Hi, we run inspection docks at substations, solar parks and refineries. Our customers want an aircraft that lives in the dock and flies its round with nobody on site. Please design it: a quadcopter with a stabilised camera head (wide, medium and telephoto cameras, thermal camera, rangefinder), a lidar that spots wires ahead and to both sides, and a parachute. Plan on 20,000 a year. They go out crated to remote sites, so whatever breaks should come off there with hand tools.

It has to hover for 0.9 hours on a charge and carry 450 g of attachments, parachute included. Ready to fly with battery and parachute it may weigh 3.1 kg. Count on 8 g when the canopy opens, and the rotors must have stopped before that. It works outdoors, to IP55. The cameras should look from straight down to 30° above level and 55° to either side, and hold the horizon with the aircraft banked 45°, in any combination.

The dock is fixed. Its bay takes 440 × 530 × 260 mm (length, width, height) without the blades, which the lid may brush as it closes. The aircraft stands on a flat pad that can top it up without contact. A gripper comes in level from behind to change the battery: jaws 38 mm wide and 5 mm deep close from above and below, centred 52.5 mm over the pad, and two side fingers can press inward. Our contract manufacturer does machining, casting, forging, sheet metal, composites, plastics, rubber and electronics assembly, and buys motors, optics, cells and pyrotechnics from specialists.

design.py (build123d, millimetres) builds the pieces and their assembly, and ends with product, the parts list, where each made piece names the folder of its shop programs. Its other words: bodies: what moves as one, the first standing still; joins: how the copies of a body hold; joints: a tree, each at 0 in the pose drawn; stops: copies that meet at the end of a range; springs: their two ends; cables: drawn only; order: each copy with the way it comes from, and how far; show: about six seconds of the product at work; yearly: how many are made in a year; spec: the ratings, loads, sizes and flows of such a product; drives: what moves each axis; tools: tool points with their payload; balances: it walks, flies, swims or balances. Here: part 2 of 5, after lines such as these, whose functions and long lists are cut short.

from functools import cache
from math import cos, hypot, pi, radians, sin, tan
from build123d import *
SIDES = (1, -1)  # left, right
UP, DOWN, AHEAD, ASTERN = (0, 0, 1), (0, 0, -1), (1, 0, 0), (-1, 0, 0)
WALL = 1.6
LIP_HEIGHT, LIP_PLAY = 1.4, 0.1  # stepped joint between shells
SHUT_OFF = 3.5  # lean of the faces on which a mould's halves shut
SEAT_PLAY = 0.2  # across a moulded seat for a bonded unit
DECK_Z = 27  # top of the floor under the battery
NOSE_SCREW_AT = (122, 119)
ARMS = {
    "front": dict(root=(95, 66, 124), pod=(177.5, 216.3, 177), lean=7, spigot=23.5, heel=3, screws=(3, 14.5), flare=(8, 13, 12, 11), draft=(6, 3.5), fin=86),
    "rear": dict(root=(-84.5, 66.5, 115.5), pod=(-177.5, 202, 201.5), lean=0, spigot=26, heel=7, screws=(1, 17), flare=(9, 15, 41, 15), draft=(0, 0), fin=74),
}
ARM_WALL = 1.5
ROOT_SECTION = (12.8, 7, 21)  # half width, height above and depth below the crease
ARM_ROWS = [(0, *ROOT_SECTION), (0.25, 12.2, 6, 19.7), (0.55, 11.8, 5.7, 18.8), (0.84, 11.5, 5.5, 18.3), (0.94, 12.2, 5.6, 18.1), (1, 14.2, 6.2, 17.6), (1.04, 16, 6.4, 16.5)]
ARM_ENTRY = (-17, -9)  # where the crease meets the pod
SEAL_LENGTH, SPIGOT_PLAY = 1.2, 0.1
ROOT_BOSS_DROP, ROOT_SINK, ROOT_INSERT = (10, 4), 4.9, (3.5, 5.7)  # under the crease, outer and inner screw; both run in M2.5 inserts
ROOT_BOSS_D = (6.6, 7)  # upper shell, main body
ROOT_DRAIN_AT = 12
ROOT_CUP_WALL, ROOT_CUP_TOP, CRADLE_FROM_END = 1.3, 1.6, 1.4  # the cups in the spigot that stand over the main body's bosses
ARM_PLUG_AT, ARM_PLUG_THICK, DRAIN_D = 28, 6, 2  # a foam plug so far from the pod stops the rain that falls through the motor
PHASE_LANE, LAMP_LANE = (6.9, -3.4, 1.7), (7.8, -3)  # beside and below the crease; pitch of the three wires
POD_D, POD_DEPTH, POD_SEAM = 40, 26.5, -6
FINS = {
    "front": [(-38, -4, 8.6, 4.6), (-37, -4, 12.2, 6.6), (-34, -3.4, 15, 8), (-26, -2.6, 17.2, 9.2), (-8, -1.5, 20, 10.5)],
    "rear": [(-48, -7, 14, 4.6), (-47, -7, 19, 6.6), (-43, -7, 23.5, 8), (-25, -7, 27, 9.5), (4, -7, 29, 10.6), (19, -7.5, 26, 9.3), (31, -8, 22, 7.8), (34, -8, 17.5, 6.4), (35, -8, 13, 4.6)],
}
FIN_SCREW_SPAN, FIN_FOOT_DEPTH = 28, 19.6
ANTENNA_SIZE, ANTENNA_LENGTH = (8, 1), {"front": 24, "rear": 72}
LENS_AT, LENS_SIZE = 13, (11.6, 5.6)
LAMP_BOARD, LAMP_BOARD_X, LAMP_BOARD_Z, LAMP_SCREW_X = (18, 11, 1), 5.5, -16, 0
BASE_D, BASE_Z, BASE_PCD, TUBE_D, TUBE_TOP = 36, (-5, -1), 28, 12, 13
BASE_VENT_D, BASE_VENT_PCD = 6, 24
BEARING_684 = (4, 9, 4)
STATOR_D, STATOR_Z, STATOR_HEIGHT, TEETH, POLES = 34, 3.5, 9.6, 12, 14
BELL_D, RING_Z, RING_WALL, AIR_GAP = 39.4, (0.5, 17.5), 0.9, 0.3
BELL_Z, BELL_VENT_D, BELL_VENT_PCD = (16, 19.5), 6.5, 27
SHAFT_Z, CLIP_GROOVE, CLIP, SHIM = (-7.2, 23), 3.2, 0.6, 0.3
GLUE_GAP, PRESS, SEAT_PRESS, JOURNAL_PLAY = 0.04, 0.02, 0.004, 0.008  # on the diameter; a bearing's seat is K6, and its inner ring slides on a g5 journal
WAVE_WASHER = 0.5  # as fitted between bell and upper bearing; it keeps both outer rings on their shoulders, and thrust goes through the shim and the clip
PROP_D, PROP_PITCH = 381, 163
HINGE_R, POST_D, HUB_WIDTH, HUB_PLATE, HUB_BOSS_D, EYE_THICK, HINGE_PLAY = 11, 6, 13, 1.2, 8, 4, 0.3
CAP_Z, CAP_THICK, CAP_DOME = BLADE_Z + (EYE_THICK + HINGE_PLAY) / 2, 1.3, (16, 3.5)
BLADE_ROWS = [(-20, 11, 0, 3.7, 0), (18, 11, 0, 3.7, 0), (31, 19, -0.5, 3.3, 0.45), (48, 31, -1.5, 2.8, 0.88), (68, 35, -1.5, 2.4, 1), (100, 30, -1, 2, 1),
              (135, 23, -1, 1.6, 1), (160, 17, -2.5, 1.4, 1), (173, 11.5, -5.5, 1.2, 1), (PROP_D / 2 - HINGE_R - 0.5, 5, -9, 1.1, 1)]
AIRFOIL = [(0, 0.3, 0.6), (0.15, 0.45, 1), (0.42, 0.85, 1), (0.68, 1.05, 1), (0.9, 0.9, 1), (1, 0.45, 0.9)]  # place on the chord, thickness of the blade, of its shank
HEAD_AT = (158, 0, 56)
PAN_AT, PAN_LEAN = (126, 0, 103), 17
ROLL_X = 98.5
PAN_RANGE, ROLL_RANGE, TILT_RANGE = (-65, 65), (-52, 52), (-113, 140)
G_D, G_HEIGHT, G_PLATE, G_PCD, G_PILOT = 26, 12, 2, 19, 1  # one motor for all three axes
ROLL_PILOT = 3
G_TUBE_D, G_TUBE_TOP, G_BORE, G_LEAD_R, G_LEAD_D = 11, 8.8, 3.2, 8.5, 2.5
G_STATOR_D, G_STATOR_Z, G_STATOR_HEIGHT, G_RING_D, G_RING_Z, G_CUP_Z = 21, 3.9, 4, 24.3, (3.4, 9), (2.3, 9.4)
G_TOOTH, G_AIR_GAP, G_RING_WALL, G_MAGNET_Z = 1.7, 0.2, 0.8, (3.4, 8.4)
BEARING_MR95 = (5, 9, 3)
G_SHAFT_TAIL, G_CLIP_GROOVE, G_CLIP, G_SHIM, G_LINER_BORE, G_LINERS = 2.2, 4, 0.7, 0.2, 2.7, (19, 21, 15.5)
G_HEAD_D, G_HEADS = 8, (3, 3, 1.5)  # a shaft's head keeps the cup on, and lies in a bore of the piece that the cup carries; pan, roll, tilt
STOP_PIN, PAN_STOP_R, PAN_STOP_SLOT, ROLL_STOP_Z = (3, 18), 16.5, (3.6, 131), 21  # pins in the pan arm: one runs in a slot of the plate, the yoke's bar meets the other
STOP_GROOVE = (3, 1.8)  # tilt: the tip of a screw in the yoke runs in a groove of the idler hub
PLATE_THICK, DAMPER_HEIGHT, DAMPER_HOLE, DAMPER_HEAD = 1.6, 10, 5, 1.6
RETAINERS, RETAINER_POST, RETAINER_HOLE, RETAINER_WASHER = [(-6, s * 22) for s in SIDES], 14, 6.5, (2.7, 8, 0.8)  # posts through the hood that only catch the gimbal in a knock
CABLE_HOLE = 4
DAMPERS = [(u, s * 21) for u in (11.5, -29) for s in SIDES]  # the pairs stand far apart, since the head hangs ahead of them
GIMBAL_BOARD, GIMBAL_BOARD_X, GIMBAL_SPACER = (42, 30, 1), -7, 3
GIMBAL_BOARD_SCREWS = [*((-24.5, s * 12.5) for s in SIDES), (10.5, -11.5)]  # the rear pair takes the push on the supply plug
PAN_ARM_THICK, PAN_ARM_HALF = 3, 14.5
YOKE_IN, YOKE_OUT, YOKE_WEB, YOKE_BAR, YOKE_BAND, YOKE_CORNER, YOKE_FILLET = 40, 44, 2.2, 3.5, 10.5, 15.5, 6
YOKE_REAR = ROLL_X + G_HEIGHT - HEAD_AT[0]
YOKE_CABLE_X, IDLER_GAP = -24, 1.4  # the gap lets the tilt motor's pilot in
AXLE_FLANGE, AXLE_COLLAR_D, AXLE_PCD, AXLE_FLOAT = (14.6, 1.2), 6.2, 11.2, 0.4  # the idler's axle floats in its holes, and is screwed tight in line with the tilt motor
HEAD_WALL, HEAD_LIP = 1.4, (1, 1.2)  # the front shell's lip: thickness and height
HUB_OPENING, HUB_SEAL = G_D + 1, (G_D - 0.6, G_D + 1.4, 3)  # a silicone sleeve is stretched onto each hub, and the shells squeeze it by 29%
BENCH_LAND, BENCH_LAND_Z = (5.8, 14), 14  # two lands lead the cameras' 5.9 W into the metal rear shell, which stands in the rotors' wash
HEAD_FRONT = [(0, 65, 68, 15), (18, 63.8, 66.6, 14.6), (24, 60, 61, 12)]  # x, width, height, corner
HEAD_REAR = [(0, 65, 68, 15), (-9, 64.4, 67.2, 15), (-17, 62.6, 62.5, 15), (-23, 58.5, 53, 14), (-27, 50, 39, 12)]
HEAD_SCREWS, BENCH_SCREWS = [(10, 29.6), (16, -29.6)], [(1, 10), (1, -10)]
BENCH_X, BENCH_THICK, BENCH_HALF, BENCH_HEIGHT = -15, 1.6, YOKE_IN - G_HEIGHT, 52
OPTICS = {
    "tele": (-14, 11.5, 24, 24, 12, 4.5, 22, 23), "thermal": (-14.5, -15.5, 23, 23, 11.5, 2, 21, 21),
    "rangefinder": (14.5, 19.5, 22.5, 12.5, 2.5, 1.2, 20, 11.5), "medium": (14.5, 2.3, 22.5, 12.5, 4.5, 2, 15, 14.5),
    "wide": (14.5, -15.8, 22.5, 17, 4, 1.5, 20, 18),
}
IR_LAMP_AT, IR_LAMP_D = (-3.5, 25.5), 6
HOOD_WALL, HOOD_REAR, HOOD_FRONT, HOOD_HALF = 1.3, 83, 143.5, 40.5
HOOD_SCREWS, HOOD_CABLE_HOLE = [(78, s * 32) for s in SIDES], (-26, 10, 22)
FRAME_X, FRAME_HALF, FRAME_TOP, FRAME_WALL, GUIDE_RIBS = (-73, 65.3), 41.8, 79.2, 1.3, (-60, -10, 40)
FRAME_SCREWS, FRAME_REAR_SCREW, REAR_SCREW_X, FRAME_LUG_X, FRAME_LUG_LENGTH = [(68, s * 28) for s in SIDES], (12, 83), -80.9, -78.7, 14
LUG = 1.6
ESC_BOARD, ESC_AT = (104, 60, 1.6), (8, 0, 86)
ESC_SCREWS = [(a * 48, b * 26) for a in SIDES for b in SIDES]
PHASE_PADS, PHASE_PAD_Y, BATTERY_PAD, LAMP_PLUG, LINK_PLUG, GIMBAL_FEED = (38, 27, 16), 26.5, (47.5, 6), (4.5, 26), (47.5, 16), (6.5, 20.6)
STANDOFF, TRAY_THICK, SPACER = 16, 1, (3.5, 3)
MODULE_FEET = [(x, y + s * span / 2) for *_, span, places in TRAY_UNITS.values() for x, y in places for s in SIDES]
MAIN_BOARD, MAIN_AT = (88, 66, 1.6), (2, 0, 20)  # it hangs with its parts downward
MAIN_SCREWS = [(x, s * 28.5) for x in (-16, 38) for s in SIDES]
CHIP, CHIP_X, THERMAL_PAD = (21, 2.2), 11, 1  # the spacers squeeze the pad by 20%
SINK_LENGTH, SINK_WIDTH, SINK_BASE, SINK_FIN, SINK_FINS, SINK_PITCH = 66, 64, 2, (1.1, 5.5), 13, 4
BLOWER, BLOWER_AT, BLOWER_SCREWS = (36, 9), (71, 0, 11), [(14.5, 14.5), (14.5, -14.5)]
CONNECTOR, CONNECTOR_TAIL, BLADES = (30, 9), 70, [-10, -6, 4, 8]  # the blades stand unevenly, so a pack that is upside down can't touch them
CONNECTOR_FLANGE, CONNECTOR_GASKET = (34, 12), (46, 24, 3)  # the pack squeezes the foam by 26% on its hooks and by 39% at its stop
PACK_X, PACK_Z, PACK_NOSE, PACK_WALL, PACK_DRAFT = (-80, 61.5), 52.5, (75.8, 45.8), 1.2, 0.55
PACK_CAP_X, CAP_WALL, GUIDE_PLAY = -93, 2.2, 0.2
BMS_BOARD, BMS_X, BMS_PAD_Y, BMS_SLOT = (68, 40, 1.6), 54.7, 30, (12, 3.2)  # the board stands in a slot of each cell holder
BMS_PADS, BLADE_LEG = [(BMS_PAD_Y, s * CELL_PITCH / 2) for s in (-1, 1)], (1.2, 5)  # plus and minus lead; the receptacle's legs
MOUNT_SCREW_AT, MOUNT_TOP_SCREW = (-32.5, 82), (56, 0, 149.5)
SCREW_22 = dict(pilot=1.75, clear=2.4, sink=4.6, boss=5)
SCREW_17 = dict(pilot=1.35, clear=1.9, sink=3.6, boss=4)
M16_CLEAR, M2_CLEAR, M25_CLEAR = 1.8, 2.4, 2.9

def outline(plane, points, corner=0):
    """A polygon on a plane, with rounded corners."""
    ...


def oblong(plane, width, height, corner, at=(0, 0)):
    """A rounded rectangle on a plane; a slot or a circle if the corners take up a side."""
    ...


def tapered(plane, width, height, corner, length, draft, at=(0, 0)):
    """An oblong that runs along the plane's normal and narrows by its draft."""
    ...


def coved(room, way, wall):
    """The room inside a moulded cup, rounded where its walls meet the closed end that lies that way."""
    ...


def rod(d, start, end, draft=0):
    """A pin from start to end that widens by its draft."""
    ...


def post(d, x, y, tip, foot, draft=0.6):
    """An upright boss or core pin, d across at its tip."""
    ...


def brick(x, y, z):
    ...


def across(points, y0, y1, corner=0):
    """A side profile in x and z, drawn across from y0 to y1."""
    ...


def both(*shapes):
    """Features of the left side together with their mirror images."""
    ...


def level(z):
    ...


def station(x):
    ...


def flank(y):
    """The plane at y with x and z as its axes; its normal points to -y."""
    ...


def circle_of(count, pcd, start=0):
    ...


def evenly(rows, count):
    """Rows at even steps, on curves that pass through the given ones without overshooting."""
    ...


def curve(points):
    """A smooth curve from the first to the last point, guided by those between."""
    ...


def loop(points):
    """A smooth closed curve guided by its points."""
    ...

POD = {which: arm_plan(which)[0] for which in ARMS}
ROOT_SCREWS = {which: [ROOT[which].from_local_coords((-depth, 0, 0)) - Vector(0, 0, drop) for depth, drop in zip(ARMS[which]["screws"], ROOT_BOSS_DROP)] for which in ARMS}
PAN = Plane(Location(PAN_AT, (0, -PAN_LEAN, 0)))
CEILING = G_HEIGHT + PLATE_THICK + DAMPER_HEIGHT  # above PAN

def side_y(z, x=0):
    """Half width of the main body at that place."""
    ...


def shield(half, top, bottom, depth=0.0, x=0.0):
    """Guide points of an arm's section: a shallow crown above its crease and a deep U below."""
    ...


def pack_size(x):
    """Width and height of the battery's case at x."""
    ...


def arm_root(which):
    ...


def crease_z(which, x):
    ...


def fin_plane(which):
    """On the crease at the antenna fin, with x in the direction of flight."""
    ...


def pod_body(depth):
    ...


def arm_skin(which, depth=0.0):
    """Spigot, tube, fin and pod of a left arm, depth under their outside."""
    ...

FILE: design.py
def under_crease(which, lift=0.0):
    root = arm_root(which)
    knee = root.origin.X + (POD_SEAM - root.origin.Z) * root.x_dir.X / root.x_dir.Z
    return across([(-240, -160), (60, -160), (60, POD_SEAM + lift), (knee, POD_SEAM + lift), (-240, crease_z(which, -240) + lift)], -60, 60)


def fin_screws(which):
    """x of each screw beside the fin, and the height at which the two halves' bosses meet."""
    return [(x, crease_z(which, x) - 3) for x in (-ARMS[which]["fin"] + s * FIN_SCREW_SPAN / 2 for s in SIDES)]


def fin_foot(which):
    """The flange under the arm on which the fin stands."""
    root, x = arm_root(which), -ARMS[which]["fin"]
    pad = tapered(level(crease_z(which, x) - 32), FIN_SCREW_SPAN + 6.4, 6.4, 3.2, 32, -1.5, (x, 0))
    return pad.split(root.offset(-FIN_FOOT_DEPTH), Keep.TOP).split(root.offset(4 - FIN_FOOT_DEPTH), Keep.BOTTOM)


def root_hole(which):
    """Where the upper shell's boss passes through the top of the spigot."""
    p = POD[which].to_local_coords(ROOT_SCREWS[which][1] + Vector(0, 0, 8.5))
    return post(ROOT_BOSS_D[0] + 0.9, p.X, p.Y, p.Z + 5, p.Z - 6, 1)


def root_seats(which):
    """The tops of the main body's two bosses, from the pod; their normals are the screws' axes."""
    local = POD[which].to_local_coords
    return [Plane(local(p), z_dir=local(p + Vector(0, 0, 1)) - local(p)) for p in ROOT_SCREWS[which]]


def root_cone(which, seat, d, height, depth):
    """Round a screw, with draft both to its axis and to the mould's pull."""
    way = (seat.z_dir + Vector(0, 0, 1)).normalized()
    cone = rod(d, seat.origin + way * (height + 1.4), seat.origin - way * depth, ARMS[which]["lean"] / 2 + 1)
    return cone.split(seat.offset(height), Keep.BOTTOM)


def root_cups(which, share):
    """The cups that stand over the main body's bosses: their inside (share 0), their outside (1), or between."""
    return [root_cone(which, seat, ROOT_BOSS_D[1] + 2 * ROOT_CUP_WALL * share + 0.3, ROOT_CUP_TOP * share, 24) for seat in root_seats(which)]


def arm_length(which):
    """Along the crease, from the root to the pod."""
    return (Vector(ARM_ENTRY[0], 0, ARM_ENTRY[1]) - arm_root(which).origin).length


def arm_drains(which):
    """At the foot of the foam plug, on the pod's side, and at the root."""
    places = ((arm_length(which) - ARM_PLUG_AT + ARM_PLUG_THICK + DRAIN_D * 0.7, ARM_ROWS[3][3]), (ROOT_DRAIN_AT, ROOT_SECTION[2]))
    return [post(DRAIN_D, p.X, p.Y, p.Z + 2, p.Z - 5) for p in (arm_root(which).from_local_coords((x, 0, ARM_WALL - depth)) for x, depth in places)]


def antenna_plane(which):
    z, ahead = FINS[which][0][:2]
    fin = fin_plane(which)
    return Plane(fin.from_local_coords((ahead, 0, z + 4)), fin.x_dir, (0, 0, 1))


def lens_window(play):
    return tapered(level(-POD_DEPTH - 1), LENS_SIZE[1] + play, LENS_SIZE[0] + play, 2.3, 10, SHUT_OFF, (LENS_AT, 0))


def arm_counterbores(which, more=0.0):
    motor = [post(4.9 + more, x, y, BASE_Z[0] - 2 + more / 2, -30) for x, y in circle_of(4, BASE_PCD, 45)]
    return motor + [post(SCREW_17["sink"] + more, x, 0, z - 1.4 + more / 2, z - 24) for x, z in fin_screws(which)]


@cache
def arm_moulding(which):
    """The lower half of a left arm, with the motor's seat, as it leaves the mould."""
    inside, seat, (outer, inner) = arm_skin(which, (ARM_WALL + LIP_PLAY) / 2), antenna_plane(which), root_seats(which)
    screw, pilot, between = inner.origin, outer.offset(ROOT_INSERT[1] / 2).origin, (outer.origin + inner.origin) / 2
    with BuildPart() as arm:
        add(arm_skin(which))
        add(fin_foot(which))
        add(arm_skin(which, ARM_WALL), mode=Mode.SUBTRACT)
        add(under_crease(which).fuse(inside & under_crease(which, 1)), mode=Mode.INTERSECT)
        for k, (x, y) in enumerate(circle_of(4, BASE_PCD, 45)):
            tie = tapered(Plane(Location((0, 0, BASE_Z[0] - 5), (0, 0, 45 + 90 * k))), 6, 1.1, 0, -18, -0.6, (BASE_PCD / 2 + 6, 0))
            add(post(7, x, y, BASE_Z[0], -POD_DEPTH - 1).fuse(tie) & inside)
        add(post(SCREW_17["boss"], LAMP_SCREW_X, 0, LAMP_BOARD_Z - LAMP_BOARD[2], 0.8 - POD_DEPTH))
        add([post(SCREW_17["sink"] + 2, x, 0, z, z - 24).split(arm_root(which).offset(1 - FIN_FOOT_DEPTH), Keep.TOP) for x, z in fin_screws(which)])
        add(tapered(seat.offset(2.5), 24, 12, 0, -6, 0) & inside)
        web = tapered(level(min(outer.origin.Z, inner.origin.Z) + 0.8), outer.origin.X - inner.origin.X, 3, 0, -20, -1, (between.X, between.Y))
        add(web.fuse(*root_cups(which, 1), root_cone(which, outer, ROOT_BOSS_D[0], ROOT_INSERT[1], 0)) & inside)
        extrude(oblong(seat, ANTENNA_SIZE[0] + SEAT_PLAY, ANTENNA_SIZE[1] + SEAT_PLAY, 0), 3, mode=Mode.SUBTRACT)
        add([post(M25_CLEAR, x, y, BASE_Z[0] - 3, 0, 0) for x, y in circle_of(4, BASE_PCD, 45)], mode=Mode.SUBTRACT)
        add([post(SCREW_17["clear"], x, 0, z - 3, z + 1, 0) for x, z in fin_screws(which)], mode=Mode.SUBTRACT)
        add(post(SCREW_17["pilot"], LAMP_SCREW_X, 0, LAMP_BOARD_Z - 7, LAMP_BOARD_Z, 0), mode=Mode.SUBTRACT)
        add([*arm_counterbores(which), lens_window(SEAT_PLAY), *root_cups(which, 0), *arm_drains(which)], mode=Mode.SUBTRACT)
        add([post(M25_CLEAR + 0.3, screw.X, screw.Y, screw.Z - 1, screw.Z + 3, 0), post(2.4, pilot.X, pilot.Y, pilot.Z - 4, pilot.Z + 4, 0)], mode=Mode.SUBTRACT)
    return arm.part


@cache
def arm_trough(which):
    """The insert's hole is drilled, in line with its screw."""
    seat = root_seats(which)[0]
    with BuildPart() as arm:
        add(arm_moulding(which))
        add(rod(ROOT_INSERT[0], seat.offset(-1).origin, seat.offset(ROOT_INSERT[1] + 1).origin), mode=Mode.SUBTRACT)
    return arm.part


def cover_end(which):
    root = arm_root(which)
    return Plane(root.from_local_coords((1 - ARMS[which]["spigot"], 0, 0)), z_dir=(-1, 0, 0.05))


@cache
def arm_cover(which):
    """The upper half of a left arm, with the rim of the pod."""
    inside = arm_skin(which, (ARM_WALL + LIP_PLAY) / 2)
    with BuildPart() as cover:
        add(arm_skin(which))
        add(arm_skin(which, ARM_WALL), mode=Mode.SUBTRACT)
        add(under_crease(which), mode=Mode.SUBTRACT)
        add(arm_skin(which, (ARM_WALL - LIP_PLAY) / 2) & under_crease(which, 1.2), mode=Mode.SUBTRACT)
        split(bisect_by=cover_end(which), keep=Keep.BOTTOM)
        add([post(SCREW_17["boss"], x, 0, z, z + 14) & inside for x, z in fin_screws(which)])
        add([post(SCREW_17["pilot"], x, 0, z - 1, z + 6.5, 0) for x, z in fin_screws(which)], mode=Mode.SUBTRACT)
        add(root_hole(which), mode=Mode.SUBTRACT)
    return cover.part


def make_front_left_arm():
    return arm_trough("front")


def make_front_right_arm():
    return mirror(arm_trough("front"), Plane.XZ)


def make_rear_left_arm():
    return arm_trough("rear")


def make_rear_right_arm():
    return mirror(arm_trough("rear"), Plane.XZ)


def make_front_left_arm_cover():
    return arm_cover("front")


def make_front_right_arm_cover():
    return mirror(arm_cover("front"), Plane.XZ)


def make_rear_left_arm_cover():
    return arm_cover("rear")


def make_rear_right_arm_cover():
    return mirror(arm_cover("rear"), Plane.XZ)


def make_arm_seal():
    """Lies between the socket's mouth and the arm's shoulder, along x."""
    ring = lambda x, depth: Face(loop(shield(*ROOT_SECTION, depth, x)))
    with BuildPart() as seal:
        loft([ring(0, 0.1), ring(SEAL_LENGTH, 0.1)])
        loft([ring(0, WALL + SPIGOT_PLAY), ring(SEAL_LENGTH, 0.7)], mode=Mode.SUBTRACT)
    return seal.part


def make_arm_plug():
    """Foam, drawn as squeezed by 30%, with slits into which the phase wires and the lamp lead are pressed from above; about its middle, along x."""
    (y, z, pitch), (lamp_y, lamp_z), face = PHASE_LANE, LAMP_LANE, station(-ARM_PLUG_THICK / 2)
    with BuildPart() as plug:
        extrude(Face(loop(shield(*ARM_ROWS[3][1:], ARM_WALL, -ARM_PLUG_THICK / 2))), ARM_PLUG_THICK, dir=(1, 0, 0))
        extrude(oblong(face, 1.6, 1.6 + 2 * pitch, 0.8, (y, z - pitch)), ARM_PLUG_THICK, mode=Mode.SUBTRACT)
        extrude(oblong(face, 1.3, 1.3, 0.65, (-lamp_y, lamp_z)), ARM_PLUG_THICK, mode=Mode.SUBTRACT)
        extrude([oblong(face, 0.3, 12, 0, (u, v + 6)) for u, v in ((y, z), (-lamp_y, lamp_z))], ARM_PLUG_THICK, mode=Mode.SUBTRACT)
    return plug.part


def make_lamp_lens():
    with BuildPart() as lens:
        add(lens_window(0))
        add(pod_body(-0.5), mode=Mode.INTERSECT)
        add(pod_body(ARM_WALL), mode=Mode.SUBTRACT)
    return lens.part


# ======== Rotor motors and propellers, built about the top of the pod

def turned(points):
    """A half section in r and z, ready to be revolved about z."""
    return outline(Plane.XZ, points)


SEAT_R = (BEARING_684[1] - SEAT_PRESS) / 2
BASE_PROFILE = [
    (4.8, BASE_Z[0]), (BASE_D / 2 - 0.3, BASE_Z[0]), (BASE_D / 2, BASE_Z[0] + 0.3), (BASE_D / 2, BASE_Z[1]), (7.5, BASE_Z[1]), (7.5, STATOR_Z),
    (TUBE_D / 2 - GLUE_GAP / 2, STATOR_Z), (TUBE_D / 2 - GLUE_GAP / 2, TUBE_TOP - 0.3), (TUBE_D / 2 - 0.3, TUBE_TOP), (4.8, TUBE_TOP),
    (SEAT_R, TUBE_TOP - 0.3), (SEAT_R, TUBE_TOP - BEARING_684[2]), (4, TUBE_TOP - BEARING_684[2]), (4, BASE_Z[0] + BEARING_684[2]), (SEAT_R, BASE_Z[0] + BEARING_684[2]), (SEAT_R, BASE_Z[0] + 0.3),
]
BELL_SPIGOT_D = BELL_D - 2 * RING_WALL - GLUE_GAP
BELL_HUB_Z = TUBE_TOP + WAVE_WASHER
BELL_PROFILE = [
    (2, BELL_HUB_Z), (2.75, BELL_HUB_Z), (2.75, BELL_HUB_Z + 0.5), (4.5, BELL_HUB_Z + 1), (4.5, BELL_Z[0]), (BELL_SPIGOT_D / 2 - 0.3, BELL_Z[0]), (BELL_SPIGOT_D / 2, BELL_Z[0] + 0.3),
    (BELL_SPIGOT_D / 2, RING_Z[1]), (BELL_D / 2, RING_Z[1]), (BELL_D / 2, BELL_Z[1] - 1), (BELL_D / 2 - 1, BELL_Z[1]), (2.3, BELL_Z[1]), (2, BELL_Z[1] - 0.3),
]
CLIP_Z = BASE_Z[0] - SHIM - CLIP


def make_motor_base():
    """Bearing tube and foot; the seats take 684 bearings, 4 x 9 x 4."""
    with BuildPart() as base:
        revolve(turned(BASE_PROFILE))
        with Locations(level(BASE_Z[1])):
            with PolarLocations(BASE_PCD / 2, 4, 45):
                Hole(2.5 / 2)
            with PolarLocations(BASE_VENT_PCD / 2, 4):
                Hole(BASE_VENT_D / 2)
    return base.part


def make_motor_bell():
    with BuildPart() as bell:
        revolve(turned(BELL_PROFILE))
        with Locations(level(BELL_Z[1])):
            with PolarLocations(HINGE_R, 2):
                Hole(2.5 / 2)
            with PolarLocations(BELL_VENT_PCD / 2, 6, 30):
                Hole(BELL_VENT_D / 2)
    return bell.part


def make_motor_shaft():
    """The groove takes a DIN 6799 clip of size 3.2."""
    r, (low, high) = (BEARING_684[0] + PRESS) / 2, SHAFT_Z
    seat = (BEARING_684[0] - JOURNAL_PLAY) / 2
    with BuildPart() as shaft:
        revolve(turned([(0, low), (seat - 0.3, low), (seat, low + 0.3), (seat, CLIP_Z - 0.05), (CLIP_GROOVE / 2, CLIP_Z - 0.05), (CLIP_GROOVE / 2, CLIP_Z + CLIP),
                        (seat, CLIP_Z + CLIP), (seat, TUBE_TOP), (r, TUBE_TOP + 0.3), (r, high - 0.3), (r - 0.3, high), (0, high)]))
    return shaft.part


def stator_core(bore, outside, z, height, yoke, tooth):
    with BuildPart() as core:
        with BuildSketch(level(z)):
            Circle(outside / 2)
            Circle(outside * 0.465, mode=Mode.SUBTRACT)
            with PolarLocations(outside / 2, TEETH, 180 / TEETH):
                Rectangle(outside / 8, outside / 20, mode=Mode.SUBTRACT)
            with PolarLocations((bore / 2 + outside * 0.48) / 2, TEETH):
                Rectangle(outside * 0.48 - bore / 2, tooth)
            Circle(bore / 2 + yoke)
            Circle(bore / 2, mode=Mode.SUBTRACT)
        extrude(amount=height)
    return core.part


def stator_winding(inside, outside, z, height, tooth, overhang):
    """Twelve coils, joined by the cross-overs under the stack."""
    half = lambda r: r * tan(pi / TEETH) * 0.86
    with BuildPart() as coil:
        loft([oblong(station(r), 2 * half(r), height + 2 * overhang, min(half(r), overhang) * 0.85, (0, z + height / 2)) for r in (inside, outside)])
        add(brick((0, 2 * outside), (-tooth / 2, tooth / 2), (z, z + height)), mode=Mode.SUBTRACT)
    with BuildPart() as winding:
        with PolarLocations(0, TEETH):
            add(coil.part)
        revolve(turned([(inside + 0.3, z - 0.8 * overhang), (inside + 0.9, z - 0.8 * overhang), (inside + 0.9, z - 0.3 * overhang), (inside + 0.3, z - 0.3 * overhang)]))
    return winding.part


def magnet_ring(outside, wall, ring_z, bore, magnet_z):
    with BuildPart() as ring:
        revolve(turned([(outside / 2 - wall, ring_z[0]), (outside / 2, ring_z[0]), (outside / 2, ring_z[1]), (outside / 2 - wall, ring_z[1])]))
        with BuildSketch(level(magnet_z[0])):
            with PolarLocations((bore / 2 + outside / 2 - wall / 2) / 2, POLES):
                Rectangle(outside / 2 - wall / 2 - bore / 2, 0.78 * pi * bore / POLES)
            Circle(outside / 2 - wall / 2, mode=Mode.INTERSECT)
        extrude(amount=magnet_z[1] - magnet_z[0])
    return ring.part


def make_motor_stator():
    return stator_core(TUBE_D, STATOR_D, STATOR_Z, STATOR_HEIGHT, 2.4, 2.6)


def make_motor_winding():
    return stator_winding(8.6, 15.2, STATOR_Z, STATOR_HEIGHT, 2.6, 2.2)


def make_motor_magnet_ring():
    return magnet_ring(BELL_D, RING_WALL, RING_Z, STATOR_D + 2 * AIR_GAP, (STATOR_Z - 0.5, STATOR_Z + STATOR_HEIGHT + 0.5))

def make_propeller_hub():
    """Its posts are the blades' hinge pins; the boss between them stops the folded blades."""
    with BuildPart() as hub:
        with BuildSketch(level(BELL_Z[1])):
            SlotCenterToCenter(2 * HINGE_R, HUB_WIDTH)
            Circle(CAP_DOME[0] / 2 + 1)
        extrude(amount=HUB_PLATE)
        with BuildSketch(level(BELL_Z[1] + HUB_PLATE)):
            Circle(HUB_BOSS_D / 2)
            with PolarLocations(HINGE_R, 2):
                Circle(POST_D / 2)
        extrude(amount=EYE_THICK + HINGE_PLAY, taper=0.6)
        add([post(d, x, 0, CAP_Z + 0.1, BELL_Z[1] - 0.1) for d, x in ((BEARING_684[0] + 0.05, 0), (M25_CLEAR - 0.2, HINGE_R), (M25_CLEAR - 0.2, -HINGE_R))], mode=Mode.SUBTRACT)
    return hub.part


def make_propeller_cap():
    d, height = CAP_DOME
    with BuildPart() as cap:
        with BuildSketch(level(CAP_Z)):
            SlotCenterToCenter(2 * HINGE_R, HUB_WIDTH - 2)
            with PolarLocations(HINGE_R, 2):
                Circle(M25_CLEAR / 2, mode=Mode.SUBTRACT)
        extrude(amount=CAP_THICK)
        revolve(turned([(0, CAP_Z), (d / 2, CAP_Z), (d / 2 - 0.2, CAP_Z + height - 1.2), (d / 2 - 1.6, CAP_Z + height - 0.3), (3, CAP_Z + height), (0, CAP_Z + height)]))
        revolve(turned([(3, CAP_Z), (d / 2 - 1.4, CAP_Z), (d / 2 - 1.8, CAP_Z + height - 1.6), (3.2, CAP_Z + height - 1.4)]), mode=Mode.SUBTRACT)
    return cap.part


def blade_stations():
    """For each section: distance from the hinge, thickness, and its camber line as a function from trailing edge (0) to leading edge (1)."""
    def station_at(x, chord, sweep, thick, share):
        slope = share * PROP_PITCH / (2 * pi * (abs(x) + HINGE_R))
        width, rise = chord / hypot(1, slope), 3 * (x / (PROP_D / 2)) ** 2
        return x, thick, share, lambda u: Vector(x, sweep + (u - 0.5) * width, rise + (u - 0.55) * width * slope + 0.16 * share * chord * u * (1 - u))
    return [station_at(*row) for row in evenly(BLADE_ROWS, 26)]


def make_ccw_blade():
    """About its hinge, along x; the leading edge is toward +y."""
    rings = []
    for _, thick, share, camber in blade_stations():
        half = [(u, max(thick * (share * foil + (1 - share) * shank), 0.8) / 2) for u, foil, shank in AIRFOIL]
        back, face = ([camber(u) + Vector(0, 0, s * h) for u, h in half] for s in SIDES)
        rings.append(Wire([curve([*back, camber(1)]), curve([camber(1), *face[::-1]]), Edge.make_line(face[0], back[0])]))
    with BuildPart() as blade:
        add(Solid.make_loft(rings))
        split(bisect_by=station(1))
        Cylinder(HUB_WIDTH / 2, EYE_THICK)
        add([post(POST_D + 0.25, 0, 0, 0, s * EYE_THICK) for s in SIDES], mode=Mode.SUBTRACT)
    return blade.part


def make_cw_blade():
    return mirror(make_ccw_blade(), Plane.XZ)


# ======== Gimbal motor, built on its base's outer face; the seats take MR95 bearings, 5 x 9 x 3

G_PILOTS = (G_PILOT, ROLL_PILOT, G_PILOT)  # pan, roll, tilt
G_UPPER_BEARING, G_SHOULDER_R = G_TUBE_TOP - BEARING_MR95[2], 4
G_JOURNAL_R, G_SEAT_R = (BEARING_MR95[0] - JOURNAL_PLAY) / 2, (BEARING_MR95[1] - SEAT_PRESS) / 2
G_CUP_PROFILE = [
    (G_RING_D / 2 + 0.25, G_CUP_Z[0]), (G_D / 2, G_CUP_Z[0]), (G_D / 2, G_HEIGHT - 0.3), (G_D / 2 - 0.3, G_HEIGHT), (2.5, G_HEIGHT), (2.5, G_CUP_Z[1]), (11.3, G_CUP_Z[1]),
    (11.3, G_RING_Z[1]), (G_RING_D / 2 + GLUE_GAP / 2, G_RING_Z[1]), (G_RING_D / 2 + GLUE_GAP / 2, G_CUP_Z[0] + 0.25),
]
IDLER_HEIGHT = G_HEIGHT - IDLER_GAP
IDLER_PROFILE = [(G_D / 2 - 0.3, 0), (G_D / 2, 0.3), (G_D / 2, IDLER_HEIGHT - 0.5), (G_D / 2 - 0.5, IDLER_HEIGHT), (4.7, IDLER_HEIGHT), (G_SEAT_R, IDLER_HEIGHT - 0.2),
                 (G_SEAT_R, IDLER_HEIGHT - BEARING_MR95[2]), (G_SHOULDER_R, IDLER_HEIGHT - BEARING_MR95[2]), (G_SHOULDER_R, 0)]
AXLE_SHOULDER, AXLE_SCREWS = YOKE_WEB + IDLER_GAP, circle_of(3, AXLE_PCD, 60)
AXLE_END = AXLE_SHOULDER + BEARING_MR95[2]
AXLE_PROFILE = [(0, AXLE_END), (G_JOURNAL_R - 0.3, AXLE_END), (G_JOURNAL_R, AXLE_END - 0.3), (G_JOURNAL_R, AXLE_SHOULDER), (AXLE_COLLAR_D / 2, AXLE_SHOULDER), (AXLE_COLLAR_D / 2, 0),
                (AXLE_FLANGE[0] / 2, 0), (AXLE_FLANGE[0] / 2, -AXLE_FLANGE[1]), (0, -AXLE_FLANGE[1])]
IDLER_FLOOR = 3.4
STOP_SWEEP, STOP_ANGLE = TILT_RANGE[1] - TILT_RANGE[0], -sum(TILT_RANGE) / 2
STOP_AT = circle_of(1, G_PCD, STOP_ANGLE)[0]
G_SCREWS = circle_of(3, G_PCD)


def gimbal_base_profile(pilot):
    tube, lower = (G_TUBE_D - GLUE_GAP) / 2, BEARING_MR95[2] - pilot
    return [(4.7, -pilot), (tube - 0.25, -pilot), (tube, 0.25 - pilot), (tube, 0), (G_D / 2 - 0.3, 0), (G_D / 2, 0.3), (G_D / 2, G_PLATE),
            (6.3, G_PLATE), (6.3, G_STATOR_Z), (tube, G_STATOR_Z), (tube, G_TUBE_TOP - 0.25), (tube - 0.25, G_TUBE_TOP), (4.7, G_TUBE_TOP),
            (G_SEAT_R, G_TUBE_TOP - 0.2), (G_SEAT_R, G_UPPER_BEARING), (G_SHOULDER_R, G_UPPER_BEARING), (G_SHOULDER_R, lower), (G_SEAT_R, lower), (G_SEAT_R, 0.2 - pilot)]


def gimbal_base(pilot):
    with BuildPart() as base:
        revolve(turned(gimbal_base_profile(pilot)))
        with Locations(level(G_PLATE)):
            with Locations(*G_SCREWS):
                Hole(1.6 / 2)
            with Locations((-G_LEAD_R, 0)):
                Hole(G_LEAD_D / 2)
    return base.part


def make_gimbal_motor_base():
    """For pan and tilt."""
    return gimbal_base(G_PILOT)


def make_roll_motor_base():
    return gimbal_base(ROLL_PILOT)


def make_gimbal_motor_cup():
    with BuildPart() as cup:
        revolve(turned(G_CUP_PROFILE))
        with Locations(level(G_HEIGHT)), Locations(*G_SCREWS):
            Hole(1.6 / 2, G_HEIGHT - G_CUP_Z[1])
    return cup.part


G_SHAFT_ENDS = (-G_PILOT - G_SHAFT_TAIL, -ROLL_PILOT - G_SHAFT_TAIL, -G_PILOT)


def gimbal_shaft_profile(axis):
    """axis: 0 pan, 1 roll, 2 tilt."""
    end, top, seat, head = G_SHAFT_ENDS[axis], G_HEIGHT + G_HEADS[axis], (BEARING_MR95[0] + PRESS) / 2, (G_HEAD_D - PRESS) / 2
    return [(G_BORE / 2, end), (2.25, end), (G_JOURNAL_R, end + 0.25), (G_JOURNAL_R, G_TUBE_TOP), (seat, G_TUBE_TOP + 0.3), (seat, G_HEIGHT),
            (head, G_HEIGHT), (head, top - 0.3), (head - 0.3, top), (G_BORE / 2, top)]


def clipped_shaft(axis):
    """The groove takes a DIN 6799 clip of size 4."""
    face = -G_PILOTS[axis] - G_SHIM
    with BuildPart() as shaft:
        revolve(turned(gimbal_shaft_profile(axis)))
        revolve(turned([(G_CLIP_GROOVE / 2, face - G_CLIP - 0.05), (3, face - G_CLIP - 0.05), (3, face), (G_CLIP_GROOVE / 2, face)]), mode=Mode.SUBTRACT)
    return shaft.part


def make_gimbal_motor_shaft():
    """For the pan motor."""
    return clipped_shaft(0)


def make_roll_motor_shaft():
    return clipped_shaft(1)


def make_tilt_motor_shaft():
    """Ends flush with its bearing and has no clip: the wave washer presses the head against the idler's axle."""
    with BuildPart() as shaft:
        revolve(turned(gimbal_shaft_profile(2)))
    return shaft.part


def make_idler_axle():
    """About the face that lies on the yoke's web."""
    with BuildPart() as axle:
        revolve(turned(AXLE_PROFILE))
        with Locations(*AXLE_SCREWS):
            Hole((1.6 + AXLE_FLOAT) / 2)
    return axle.part


def make_gimbal_stator():
    return stator_core(G_TUBE_D, G_STATOR_D, G_STATOR_Z, G_STATOR_HEIGHT, 1, G_TOOTH)


def make_gimbal_winding():
    return stator_winding(6.65, 9.4, G_STATOR_Z, G_STATOR_HEIGHT, G_TOOTH, 1)


def make_gimbal_magnet_ring():
    return magnet_ring(G_RING_D, G_RING_WALL, G_RING_Z, G_STATOR_D + 2 * G_AIR_GAP, G_MAGNET_Z)


def make_hall_board():
    """Two linear Hall sensors, between the tips of two screws, look up at the magnets."""
    with BuildPart() as board:
        with BuildSketch(level(G_PLATE)):
            Circle(11.6)
            Circle(6.5, mode=Mode.SUBTRACT)
            with Locations((-G_LEAD_R, 0)):
                Circle(G_LEAD_D / 2, mode=Mode.SUBTRACT)
            with Locations(*G_SCREWS):
                Circle(1.1, mode=Mode.SUBTRACT)
        extrude(amount=0.4)
        with Locations(level(G_PLATE + 0.7)), PolarLocations(10.6, 2, 28, 180 / POLES * 10):
            Box(1.4, 2, 0.6)
    return board.part


def make_idler_hub():
    """Carries the head's right side on an MR95 bearing; its groove ends 3 degrees beyond the tilt's range, so the cable can't be wound up."""
    with BuildPart() as hub:
        revolve(turned(IDLER_PROFILE))
        with Locations(level(IDLER_HEIGHT)), PolarLocations(G_PCD / 2, 3, 60):
            CounterBoreHole(M16_CLEAR / 2, SCREW_17["sink"] / 2, IDLER_HEIGHT - IDLER_FLOOR)
        with BuildSketch(level(IDLER_HEIGHT)):
            SlotArc(Edge.make_circle(G_PCD / 2, Plane.XY.rotated((0, 0, -STOP_SWEEP / 2)), 0, STOP_SWEEP), STOP_GROOVE[0])
        extrude(amount=-STOP_GROOVE[1], mode=Mode.SUBTRACT)
    return hub.part


# ======== Gimbal

PLATE_OUTLINE = [(-34, -28), (16.5, -28), (16.5, 28), (-34, 28)]
PLATE_CORNER = 7


def pan_stop_slot():
    width, sweep = PAN_STOP_SLOT
    with BuildSketch() as slot:
        SlotArc(Edge.make_circle(PAN_STOP_R, Plane.XY.rotated((0, 0, 180 - sweep / 2)), 0, sweep), width)
    return slot.sketch.face()


def make_gimbal_plate():
    """Lies on the pan motor's base, x forward."""
    with BuildPart() as plate:
        with BuildSketch():
            add(outline(Plane.XY, PLATE_OUTLINE, PLATE_CORNER))
            for d, places in ((G_TUBE_D, [(0, 0)]), (M16_CLEAR, G_SCREWS), (G_LEAD_D, [(-G_LEAD_R, 0)]), (DAMPER_HOLE, DAMPERS), (M2_CLEAR, RETAINERS), (1.6, GIMBAL_BOARD_SCREWS)):
                with Locations(*places):
                    Circle(d / 2, mode=Mode.SUBTRACT)
            add(pan_stop_slot(), mode=Mode.SUBTRACT)
        extrude(amount=PLATE_THICK)
    return plate.part


def make_damper():
    """A hollow ball with a neck and a head at each end; z = 0 is the top of the gimbal plate."""
    h, neck = DAMPER_HEIGHT, DAMPER_HOLE / 2
    low, high = -PLATE_THICK, h + HOOD_WALL
    with BuildPart() as damper:
        with BuildSketch(Plane.XZ):
            with BuildLine():
                Polyline((4.2, 1.2), (4.2, 0), (neck, 0), (neck, low), (3.3, low), (3.3, low - 0.5), (2.4, low - DAMPER_HEAD), (1.2, low - DAMPER_HEAD), (1.2, 1.2))
                ThreePointArc((1.2, 1.2), (3.2, h / 2), (1.2, h - 1.2))
                Polyline((1.2, h - 1.2), (1.2, high + DAMPER_HEAD), (2.4, high + DAMPER_HEAD), (3.3, high + 0.5), (3.3, high), (neck, high), (neck, h), (4.2, h), (4.2, h - 1.2))
                ThreePointArc((4.2, h - 1.2), (5.2, h / 2), (4.2, 1.2))
            make_face()
        revolve()
    return damper.part


PAN_ON_ARM = Plane(Location((PAN_AT[0] - ROLL_X, 0, PAN_AT[2] - HEAD_AT[2]), (0, -PAN_LEAN, 0)))
ROLL_BASE = Plane((0, 0, 0), (0, 0, -1), (1, 0, 0))
PAN_ARM_CABLE_Z = 27


def pan_arm_profile(x0, x1, under):
    """Column and top limb from the side, the column's back at x0 and the limb's top at under below the pan motor."""
    top = lambda x: PAN_ON_ARM.origin.Z + (x - PAN_ON_ARM.origin.X) * tan(radians(PAN_LEAN)) - under / cos(radians(PAN_LEAN))
    return [(x0, -40), (x1, -40), (x1, top(x1)), (x0, top(x0))]


def pan_arm_casting():
    """About the roll motor's base, on the roll axis."""
    t, half = PAN_ARM_THICK, PAN_ARM_HALF
    def corner_block(x0, under, radius):
        body = across(pan_arm_profile(x0, 60, under), -20, 20)
        return body.fillet(radius, [body.edges().filter_by(Axis.Y).group_by(Axis.X)[0].sort_by(Axis.Z)[-1]])
    def front_view(x, less):
        with BuildSketch(station(x)) as view:
            with BuildLine():
                r = G_D / 2 + 0.3 - less
                ThreePointArc((-r, 0), (0, -r), (r, 0))
                Polyline((r, 0), (half - less, 22), (half - less, 70), (less - half, 70), (less - half, 22), (-r, 0))
            make_face()
        return view.sketch.face()
    with BuildPart() as arm:
        loft([front_view(-t, 0), front_view(47 - t, 47 * tan(radians(2.2)))])
        add(corner_block(-t, 0, 9), mode=Mode.INTERSECT)
        add(corner_block(0, t, 6) & across([(-1, -50), (70, -50), (70, 70), (16, 45), (0, 16), (-1, 16)], -20, 20), mode=Mode.SUBTRACT)
        add(corner_block(0, t, 6) & tapered(station(-1), 2 * half - 4.4, 200, 0, 30, -3), mode=Mode.SUBTRACT)
        add(PAN_ON_ARM.location * (brick((0, 30), (-20, 20), (-8, 2)) - rod(G_D + 0.6, (0, 0, -9), (0, 0, 3))), mode=Mode.SUBTRACT)
    return arm.part


def make_pan_arm():
    with BuildPart() as arm:
        add(pan_arm_casting())
        for plane, holes in ((ROLL_BASE, [(G_TUBE_D, [(0, 0)]), (M16_CLEAR, G_SCREWS), (G_LEAD_D, [(-G_LEAD_R, 0)]), (CABLE_HOLE, [(-PAN_ARM_CABLE_Z, 0)]), (STOP_PIN[0] - PRESS, [(-ROLL_STOP_Z, 0)])]),
                             (PAN_ON_ARM, [(G_HEAD_D, [(0, 0)]), (M16_CLEAR, G_SCREWS), (STOP_PIN[0] - PRESS, [(-PAN_STOP_R, 0)])])):
            with BuildSketch(plane):
                for d, places in holes:
                    with Locations(*places):
                        Circle(d / 2)
            extrude(amount=-PAN_ARM_THICK, mode=Mode.SUBTRACT)
    return arm.part


def yoke_plan(half, rear, corner, fillet):
    """The yoke's outer or inner line from above, closed far ahead."""
    face = outline(level(-20), [(rear, corner - half), (rear + corner, -half), (30, -half), (30, half), (rear + corner, half), (rear, half - corner)])
    return face.fillet_2d(fillet, face.vertices().sort_by(Axis.X)[:4])


def yoke_side(y, less=0.0, tail=-60):
    """An arm of the yoke from the side: the round hub and the band behind it."""
    with BuildSketch(flank(y)) as side:
        Circle(G_D / 2 - less)
        add(oblong(Plane.XY, -tail, 2 * (YOKE_BAND - less), 3, (tail / 2, 0)))
    return side.sketch.face()


def yoke_inside():
    return Solid.extrude(yoke_plan(YOKE_IN, YOKE_REAR + YOKE_BAR, YOKE_CORNER - 2.2, YOKE_FILLET), (0, 0, 40))


def yoke_blank():
    """The yoke before its inside and its holes are cut; about the crossing of the roll and tilt axes."""
    with BuildPart() as yoke:
        extrude(yoke_side(YOKE_OUT + 1), 2 * YOKE_OUT + 2)
        add(rod(G_D, (YOKE_REAR - 1, 0, 0), (YOKE_REAR + YOKE_BAR + 1.5, 0, 0)))
        add(Solid.extrude(yoke_plan(YOKE_OUT, YOKE_REAR, YOKE_CORNER, YOKE_FILLET + 3), (0, 0, 40)), mode=Mode.INTERSECT)
        add(both(Solid.extrude(yoke_side(YOKE_IN + YOKE_WEB, 1.4, YOKE_CABLE_X - 3), (0, 3, 0))), mode=Mode.SUBTRACT)
    return yoke.part


def make_yoke():
    with BuildPart() as yoke:
        add(yoke_blank())
        add(yoke_inside(), mode=Mode.SUBTRACT)
        for plane, holes in ((flank(YOKE_OUT), [(G_TUBE_D, [(0, 0)]), (M16_CLEAR, G_SCREWS), (G_LEAD_D, [(-G_LEAD_R, 0)]), (CABLE_HOLE, [(YOKE_CABLE_X + 0.5, 0)])]),
                             (flank(-YOKE_IN + 1), [(AXLE_COLLAR_D + AXLE_FLOAT, [(0, 0)]), (1.6, AXLE_SCREWS), (2, [STOP_AT])]),
                             (Plane((YOKE_REAR, 0, 0), ROLL_BASE.x_dir, ROLL_BASE.z_dir), [(G_HEAD_D, [(0, 0)]), (M16_CLEAR, G_SCREWS)])):
            with BuildSketch(plane):
                for d, places in holes:
                    with Locations(*places):
                        Circle(d / 2)
            extrude(amount=6, mode=Mode.SUBTRACT)
    return yoke.part


def make_yoke_cover():
    """Closes the cable pocket on the outside of either arm; it lies on z = 0."""
    with BuildPart() as cover:
        extrude(Plane.XZ.location.inverse() * yoke_side(0, 0, YOKE_CABLE_X - 4.5), 1.3)
        chamfer(cover.edges().group_by(Axis.Z)[-1], 0.5)
    return cover.part


def head_body(rows, depth):
    """A shell of the head from the split plane to its end, depth under the outside."""
    way = 1 if rows[-1][0] > 0 else -1
    rings = [oblong(station(x - way * depth * (k / (len(rows) - 1)) ** 2), w - 2 * depth, h - 2 * depth, r - depth).outer_wire() for k, (x, w, h, r) in enumerate(rows)]
    return Solid.make_loft(rings, len(rows) < 4)


def hub_opening():
    return rod(HUB_OPENING, (0, -60, 0), (0, 60, 0))


def head_step(depth, height, draft):
    """At the seam of the two shells, depth under their outside."""
    _, w, h, r = HEAD_FRONT[0]
    return tapered(station(0), w - 2 * depth, h - 2 * depth, r - depth, height, draft)


def head_front_room(less=0.0):
    """The wall thickens toward the seam, where it carries the lip."""
    return head_body(HEAD_FRONT, HEAD_WALL - less) & head_step(HEAD_WALL + LIP_PLAY + HEAD_LIP[0] - less, 30, 0.6)


def head_rear_bosses(more=0.0):
    return [tapered(station(0), 5.8 + more, 8 + more, 2.9 + more / 2, -30, -2.1, (y, z * 1.037)) for y, z in HEAD_SCREWS]


def head_vents():
    """The ribbed pad under the head and its five grooves."""
    floor = level(-HEAD_FRONT[0][2] / 2 - 0.6)
    return tapered(floor, 12, 34, 2, 1.6, -20, (9, 0)), [tapered(floor.offset(0.8), 8, 2.2, 1.1, -3, -2, (9, k * 4.6)) for k in range(-2, 3)]


def make_head_front():
    """Its lip lies in a bead of sealant in the rear shell."""
    face, (pad, grooves), (thick, height) = HEAD_FRONT[-1][0], head_vents(), HEAD_LIP
    with BuildPart() as shell:
        add(head_body(HEAD_FRONT, 0))
        add(pad)
        add([tapered(station(face + rise), w + 2.4, h + 2.4, r + 1.2, -rise - 1, -6, (y, z)) for y, z, w, h, r, rise, *_ in OPTICS.values()])
        add(head_step(HEAD_WALL + LIP_PLAY, -height, 1).cut(head_step(HEAD_WALL + LIP_PLAY + thick, -height, -1), *head_rear_bosses(0.4)))
        add([head_front_room(), hub_opening(), *grooves], mode=Mode.SUBTRACT)
        add([tapered(station(0), SCREW_17["boss"], 7, 2, face, -0.6, (y, z * 1.05)) & head_body(HEAD_FRONT, 0.4) for y, z in HEAD_SCREWS])
        add([rod(SCREW_17["pilot"], (-1, y, z), (7.5, y, z)) for y, z in HEAD_SCREWS], mode=Mode.SUBTRACT)
        add([tapered(station(face), w + SEAT_PLAY, h + SEAT_PLAY, r + SEAT_PLAY / 2, 6, -1.5, (y, z)) for y, z, w, h, r, *_ in OPTICS.values()], mode=Mode.SUBTRACT)
        with BuildSketch(station(face + 0.5)):
            for y, z, w, h, r, *_ in OPTICS.values():
                add(oblong(Plane.XY, w - 2.4, h - 2.4, r - 1.2, (y, z)))
            with Locations(IR_LAMP_AT):
                Circle((IR_LAMP_D + SEAT_PLAY) / 2)
        extrude(amount=-HEAD_WALL - 2, mode=Mode.SUBTRACT)
    return shell.part


def head_counterbores(more=0.0):
    seats = [(-1.6, y, z) for y, z in HEAD_SCREWS] + [(BENCH_X - 3, y, z) for y, z in BENCH_SCREWS]
    return [rod(SCREW_17["sink"] + more, (x + more / 2, y, z), (-35, y, z), 1) for x, y, z in seats]


def make_head_rear():
    """Die-cast, as it is the cameras' heat sink."""
    inside = head_body(HEAD_REAR, HEAD_WALL / 2)
    with BuildPart() as shell:
        add(head_body(HEAD_REAR, 0))
        add(head_body(HEAD_REAR, HEAD_WALL), mode=Mode.SUBTRACT)
        add(hub_opening(), mode=Mode.SUBTRACT)
        add([boss & inside for boss in head_rear_bosses()])
        add([tapered(station(BENCH_X), *BENCH_LAND, BENCH_LAND[0] / 2, -15, -1.5, (BENCH_SCREWS[0][0], s * BENCH_LAND_Z)) & inside for s in SIDES])
        add(head_counterbores(), mode=Mode.SUBTRACT)
        add([rod(SCREW_17["clear"], (-3, y, z), (1, y, z)) for y, z in HEAD_SCREWS], mode=Mode.SUBTRACT)
        add([rod(SCREW_17["clear"], (BENCH_X - 4, y, z), (BENCH_X + 1, y, z)) for y, z in BENCH_SCREWS], mode=Mode.SUBTRACT)
    return shell.part


CHEEK_HALF, CHEEK_FRONT, BENCH_BACK_HALF = 12.5, 13.5, 21
MODULE_SCREWS = {name: [(y + s * 4, z + s * (h / 2 - 5)) for s in SIDES] for name, (y, z, *_, h) in OPTICS.items()}


def make_optical_bench():
    """A U of sheet: the cameras stand on its back, the left cheek is screwed to the tilt motor and the right one to the idler hub."""
    t, half = BENCH_THICK, BENCH_HALF
    with BuildPart() as bench:
        with BuildSketch(level(-CHEEK_HALF)):
            add(oblong(Plane.XY, 60, 2 * half, 2 * t, (BENCH_X + 30, 0)))
            add(oblong(Plane.XY, 60, 2 * (half - t), t, (BENCH_X + t + 30, 0)), mode=Mode.SUBTRACT)
        extrude(amount=2 * CHEEK_HALF)
        add(Solid.extrude(oblong(flank(half + 1), 60, 2 * CHEEK_HALF, 8, (CHEEK_FRONT - 30, 0)), (0, -2 * half - 2, 0)), mode=Mode.INTERSECT)
        extrude(oblong(station(BENCH_X), 2 * BENCH_BACK_HALF + 2, BENCH_HEIGHT, 4), t)
        for plane, holes in ((flank(half), [(G_HEAD_D + 0.1, [(0, 0)]), (M16_CLEAR, G_SCREWS)]), (flank(t - half), [(3.4, G_SCREWS), (1.6, circle_of(3, G_PCD, 60))]),
                             (station(BENCH_X), [(M16_CLEAR, sum(MODULE_SCREWS.values(), [])), (1.6, BENCH_SCREWS), (3, [row[:2] for row in OPTICS.values()])])):
            with BuildSketch(plane):
                for d, places in holes:
                    with Locations(*places):
                        Circle(d / 2)
            extrude(amount=t, mode=Mode.SUBTRACT)
    return bench.part


def optical_module(name):
    """A camera or rangefinder as sold, standing on the bench; the head's origin is its own."""
    y, z, _, h, _, _, body_w, body_h = OPTICS[name]
    back, front = BENCH_X + BENCH_THICK, HEAD_FRONT[-1][0] - HEAD_WALL - 0.6
    lenses = [(y - 5, 8.5), (y + 5, 8.5)] if name == "rangefinder" else [(y, min(body_w, body_h, h) - 3)]
    with BuildPart() as module:
        extrude(oblong(station(back), body_w, body_h, 2, (y, z)), 20)
        for at, d in lenses:
            add(rod(d, (back + 19, at, z), (front, at, z)))
            add(rod(d * 0.55, (front - 1.6, at, z), (front + 0.1, at, z), 45), mode=Mode.SUBTRACT)
        add([rod(1.6, (back, u, v), (back + 4, u, v)) for u, v in MODULE_SCREWS[name]], mode=Mode.SUBTRACT)
    return module.part


def window(name):
    y, z, w, h, r, *_ = OPTICS[name]
    with BuildPart() as glass:
        extrude(oblong(station(HEAD_FRONT[-1][0]), w, h, r, (y, z)), 0.8)
    return glass.part


# ======== Inside of the body

def hood_body(depth):
    """The dark liner of the gimbal's bay, depth under its outside."""
    def plan(z):
        less = depth + (z - DECK_Z) * tan(radians(0.7))
        x0, x1, y = HOOD_REAR + less, HOOD_FRONT + 1.2 - less, HOOD_HALF - less
        return outline(level(z), [(x0, -y), (x1 - 13, -y), (x1, 17 - y), (x1, y - 17), (x1 - 13, y), (x0, y)], 6 - depth).outer_wire()
    return Solid.make_loft([plan(DECK_Z), plan(145)], True).split(PAN.offset(CEILING + HOOD_WALL - depth), Keep.BOTTOM)


def hood_relief():
    """Keeps the hood's open front inside the cheeks and the nose."""
    return across([(101, 20), (105, 92), (106, 103), (116, 109.5), (132, 116), (150, 121), (170, 121), (170, 20)], -60, 60)


def hood_bosses():
    x, z = NOSE_SCREW_AT
    return rod(SCREW_17["boss"], (x, side_y(z, x) - WALL - 0.1, z), (x, HOOD_HALF - 2, z), 1), rod(SCREW_17["pilot"], (x, 36, z), (x, 90, z))


def ceiling_holes():
    return [rod(d, PAN.from_local_coords((u, v, CEILING - 1)), PAN.from_local_coords((u, v, CEILING + 3))) for d, places in ((DAMPER_HOLE, DAMPERS), (RETAINER_HOLE, RETAINERS)) for u, v in places]


def make_bay_hood():
    boss, pilot = hood_bosses()
    with BuildPart() as hood:
        add(hood_body(0))
        add(both(boss))
        with BuildSketch(level(DECK_Z)):
            with Locations(*[(x + 3, y) for x, y in HOOD_SCREWS]):
                RectangleRounded(13, 7, 1.5)
            with Locations(*HOOD_SCREWS):
                Circle(SCREW_22["clear"] / 2, mode=Mode.SUBTRACT)
        extrude(amount=LUG)
        add([coved(hood_body(HOOD_WALL), UP, HOOD_WALL), hood_relief(), *both(pilot), *ceiling_holes()], mode=Mode.SUBTRACT)
        u, length, width = HOOD_CABLE_HOLE
        extrude(oblong(PAN.offset(CEILING - 0.5), length, width, 4, (u, 0)), 2.5, mode=Mode.SUBTRACT)
    return hood.part


def frame_body(depth):
    """The battery's tunnel, depth under its outside; open below and at the rear."""
    length = FRAME_X[1] - FRAME_X[0] + 20
    body = tapered(level(DECK_Z), length - 2 * depth, 2 * (FRAME_HALF - depth), 3.5 - depth, FRAME_TOP - DECK_Z - depth, 0.6, (FRAME_X[1] - length / 2, 0))
    return (coved(body, UP, depth) if depth else body).split(Plane((FRAME_X[0], 0, DECK_Z), z_dir=(1, 0, -tan(radians(SHUT_OFF)))), Keep.TOP)


def frame_holes():
    """Formed by side cores: the connector's window in front, and the pilots for the screws from the rear and from the left."""
    (y, z), (mx, mz) = FRAME_REAR_SCREW, MOUNT_SCREW_AT
    window = Solid.extrude(oblong(station(FRAME_X[1] - 3), CONNECTOR[0] + SEAT_PLAY, CONNECTOR[1] + SEAT_PLAY, 1, (0, PACK_Z)), (60, 0, 0))
    return window, both(rod(SCREW_22["pilot"], (-69, y, z), (-140, y, z))), rod(SCREW_22["pilot"], (mx, 36, mz), (mx, 100, mz))


def frame_lugs():
    (y, z), (mx, mz) = FRAME_REAR_SCREW, MOUNT_SCREW_AT
    rear = tapered(level(FRAME_TOP - 1), FRAME_LUG_LENGTH, 4.4, 0.8, z + 3.2 - FRAME_TOP, 0.6, (FRAME_LUG_X + FRAME_LUG_LENGTH / 2, y))
    side = tapered(level(FRAME_TOP - 1), 4.4, 10, 0.8, mz + 3.2 - FRAME_TOP, 0.6, (mx, side_y(mz, mx) - WALL - 5.1))
    return rear, side


def make_inner_frame():
    window, rear_pilots, side_pilot = frame_holes()
    posts = [(ESC_AT[0] + x, y) for x, y in ESC_SCREWS]
    with BuildPart() as frame:
        add(frame_body(0))
        with BuildSketch(level(DECK_Z)):
            with Locations(*[(x - 2, y) for x, y in FRAME_SCREWS]):
                RectangleRounded(11, 7, 1.5)
            with Locations(*FRAME_SCREWS):
                Circle(SCREW_22["clear"] / 2, mode=Mode.SUBTRACT)
        extrude(amount=LUG)
        add(frame_body(FRAME_WALL), mode=Mode.SUBTRACT)
        for x in GUIDE_RIBS:
            half, top = pack_size(x)[0] / 2 + GUIDE_PLAY, PACK_Z + pack_size(x)[1] / 2 + GUIDE_PLAY
            tunnel = Solid.extrude(outline(station(x - 1), [(-half - 0.26, PACK_Z - 3), (half + 0.26, PACK_Z - 3), (half, top), (-half, top)]), (2, 0, 0))
            add(tapered(level(FRAME_TOP - 0.6), 1.35, 2 * FRAME_HALF - 2.2, 0, PACK_Z - FRAME_TOP, 0.55, (x, 0)) - tunnel)
        add(both(*frame_lugs()))
        add([post(5.4, x, y, ESC_AT[2], FRAME_TOP - 0.5) for x, y in posts])
        add([post(3, x, y, ESC_AT[2] - 5.5, ESC_AT[2] + 1, 0) for x, y in posts], mode=Mode.SUBTRACT)
        add([window, *rear_pilots, *both(side_pilot)], mode=Mode.SUBTRACT)
    return frame.part


GASKET_WINDOW = [size + 0.4 for size in CONNECTOR_FLANGE]


def make_connector_gasket():
    with BuildPart() as gasket:
        with BuildSketch():
            RectangleRounded(*CONNECTOR_GASKET[:2], 4)
            RectangleRounded(*GASKET_WINDOW, 1.5, mode=Mode.SUBTRACT)
        extrude(amount=CONNECTOR_GASKET[2])
    return gasket.part


TRAY_Z = ESC_AT[2] + ESC_BOARD[2] + STANDOFF


def plate(size, corner, holes, thick):
    with BuildPart() as flat:
        with BuildSketch():
            RectangleRounded(*size[:2], corner)
            for d, places in holes:
                with Locations(*places):
                    Circle(d / 2, mode=Mode.SUBTRACT)
        extrude(amount=thick)
    return flat.part


def make_sensor_tray():
    """Shields the motor board and carries the inertial unit, the radios and the upward radar."""
    return plate(ESC_BOARD, 4, [(M2_CLEAR, ESC_SCREWS + MODULE_FEET)], TRAY_THICK)

def make_motor_board():
    phases = [(end * x, side * PHASE_PAD_Y) for x in PHASE_PADS for end in SIDES for side in SIDES]
    return plate(ESC_BOARD, 3, [(2.2, ESC_SCREWS), (1.6, phases), (3, [(BATTERY_PAD[0], s * BATTERY_PAD[1]) for s in SIDES])], ESC_BOARD[2])


def make_main_board():
    return plate(MAIN_BOARD, 3, [(2.4, MAIN_SCREWS)], MAIN_BOARD[2])


GIMBAL_BOARD_HOLES = [(1.8, [(x - GIMBAL_BOARD_X, y) for x, y in GIMBAL_BOARD_SCREWS]), (7, [(-GIMBAL_BOARD_X, 0)])]


def make_gimbal_board():
    return plate(GIMBAL_BOARD, 2, GIMBAL_BOARD_HOLES, GIMBAL_BOARD[2])


def make_battery_board():
    with BuildPart() as board:
        add(plate(BMS_BOARD, 2, [(3, BMS_PADS)], BMS_BOARD[2]))
        with BuildSketch(), Locations(*[(x, 0) for x in BLADES]):
            SlotOverall(*BLADE_LEG[::-1], rotation=90)
        extrude(amount=BMS_BOARD[2], mode=Mode.SUBTRACT)
    return board.part


def make_lamp_board():
    return plate(LAMP_BOARD, 2, [(1.9, [(LAMP_SCREW_X - LAMP_BOARD_X, 0)])], LAMP_BOARD[2])


def sink_section():
    """The heat sink's profile in y and z: its base's outer face lies on z = 0."""
    thick, height = SINK_FIN
    points = [(-SINK_WIDTH / 2, SINK_BASE), (-SINK_WIDTH / 2, 0), (SINK_WIDTH / 2, 0), (SINK_WIDTH / 2, SINK_BASE)]
    for k in range(SINK_FINS):
        y = ((SINK_FINS - 1) / 2 - k) * SINK_PITCH
        points += [(y + thick / 2 + 0.15, SINK_BASE), (y + thick / 2, SINK_BASE + height), (y - thick / 2, SINK_BASE + height), (y - thick / 2 - 0.15, SINK_BASE)]
    return points


def make_heat_sink():
    with BuildPart() as sink:
        extrude(outline(station(-SINK_LENGTH / 2), sink_section()), SINK_LENGTH)
        with Locations(level(SINK_BASE)), Locations(*[(x - CHIP_X, y) for x, y in MAIN_SCREWS]):
            Hole(M2_CLEAR / 2)
    return sink.part


DUCT_X = (MAIN_AT[0] + MAIN_BOARD[0] / 2 + 0.1, BLOWER_AT[0] - BLOWER[0] / 2)
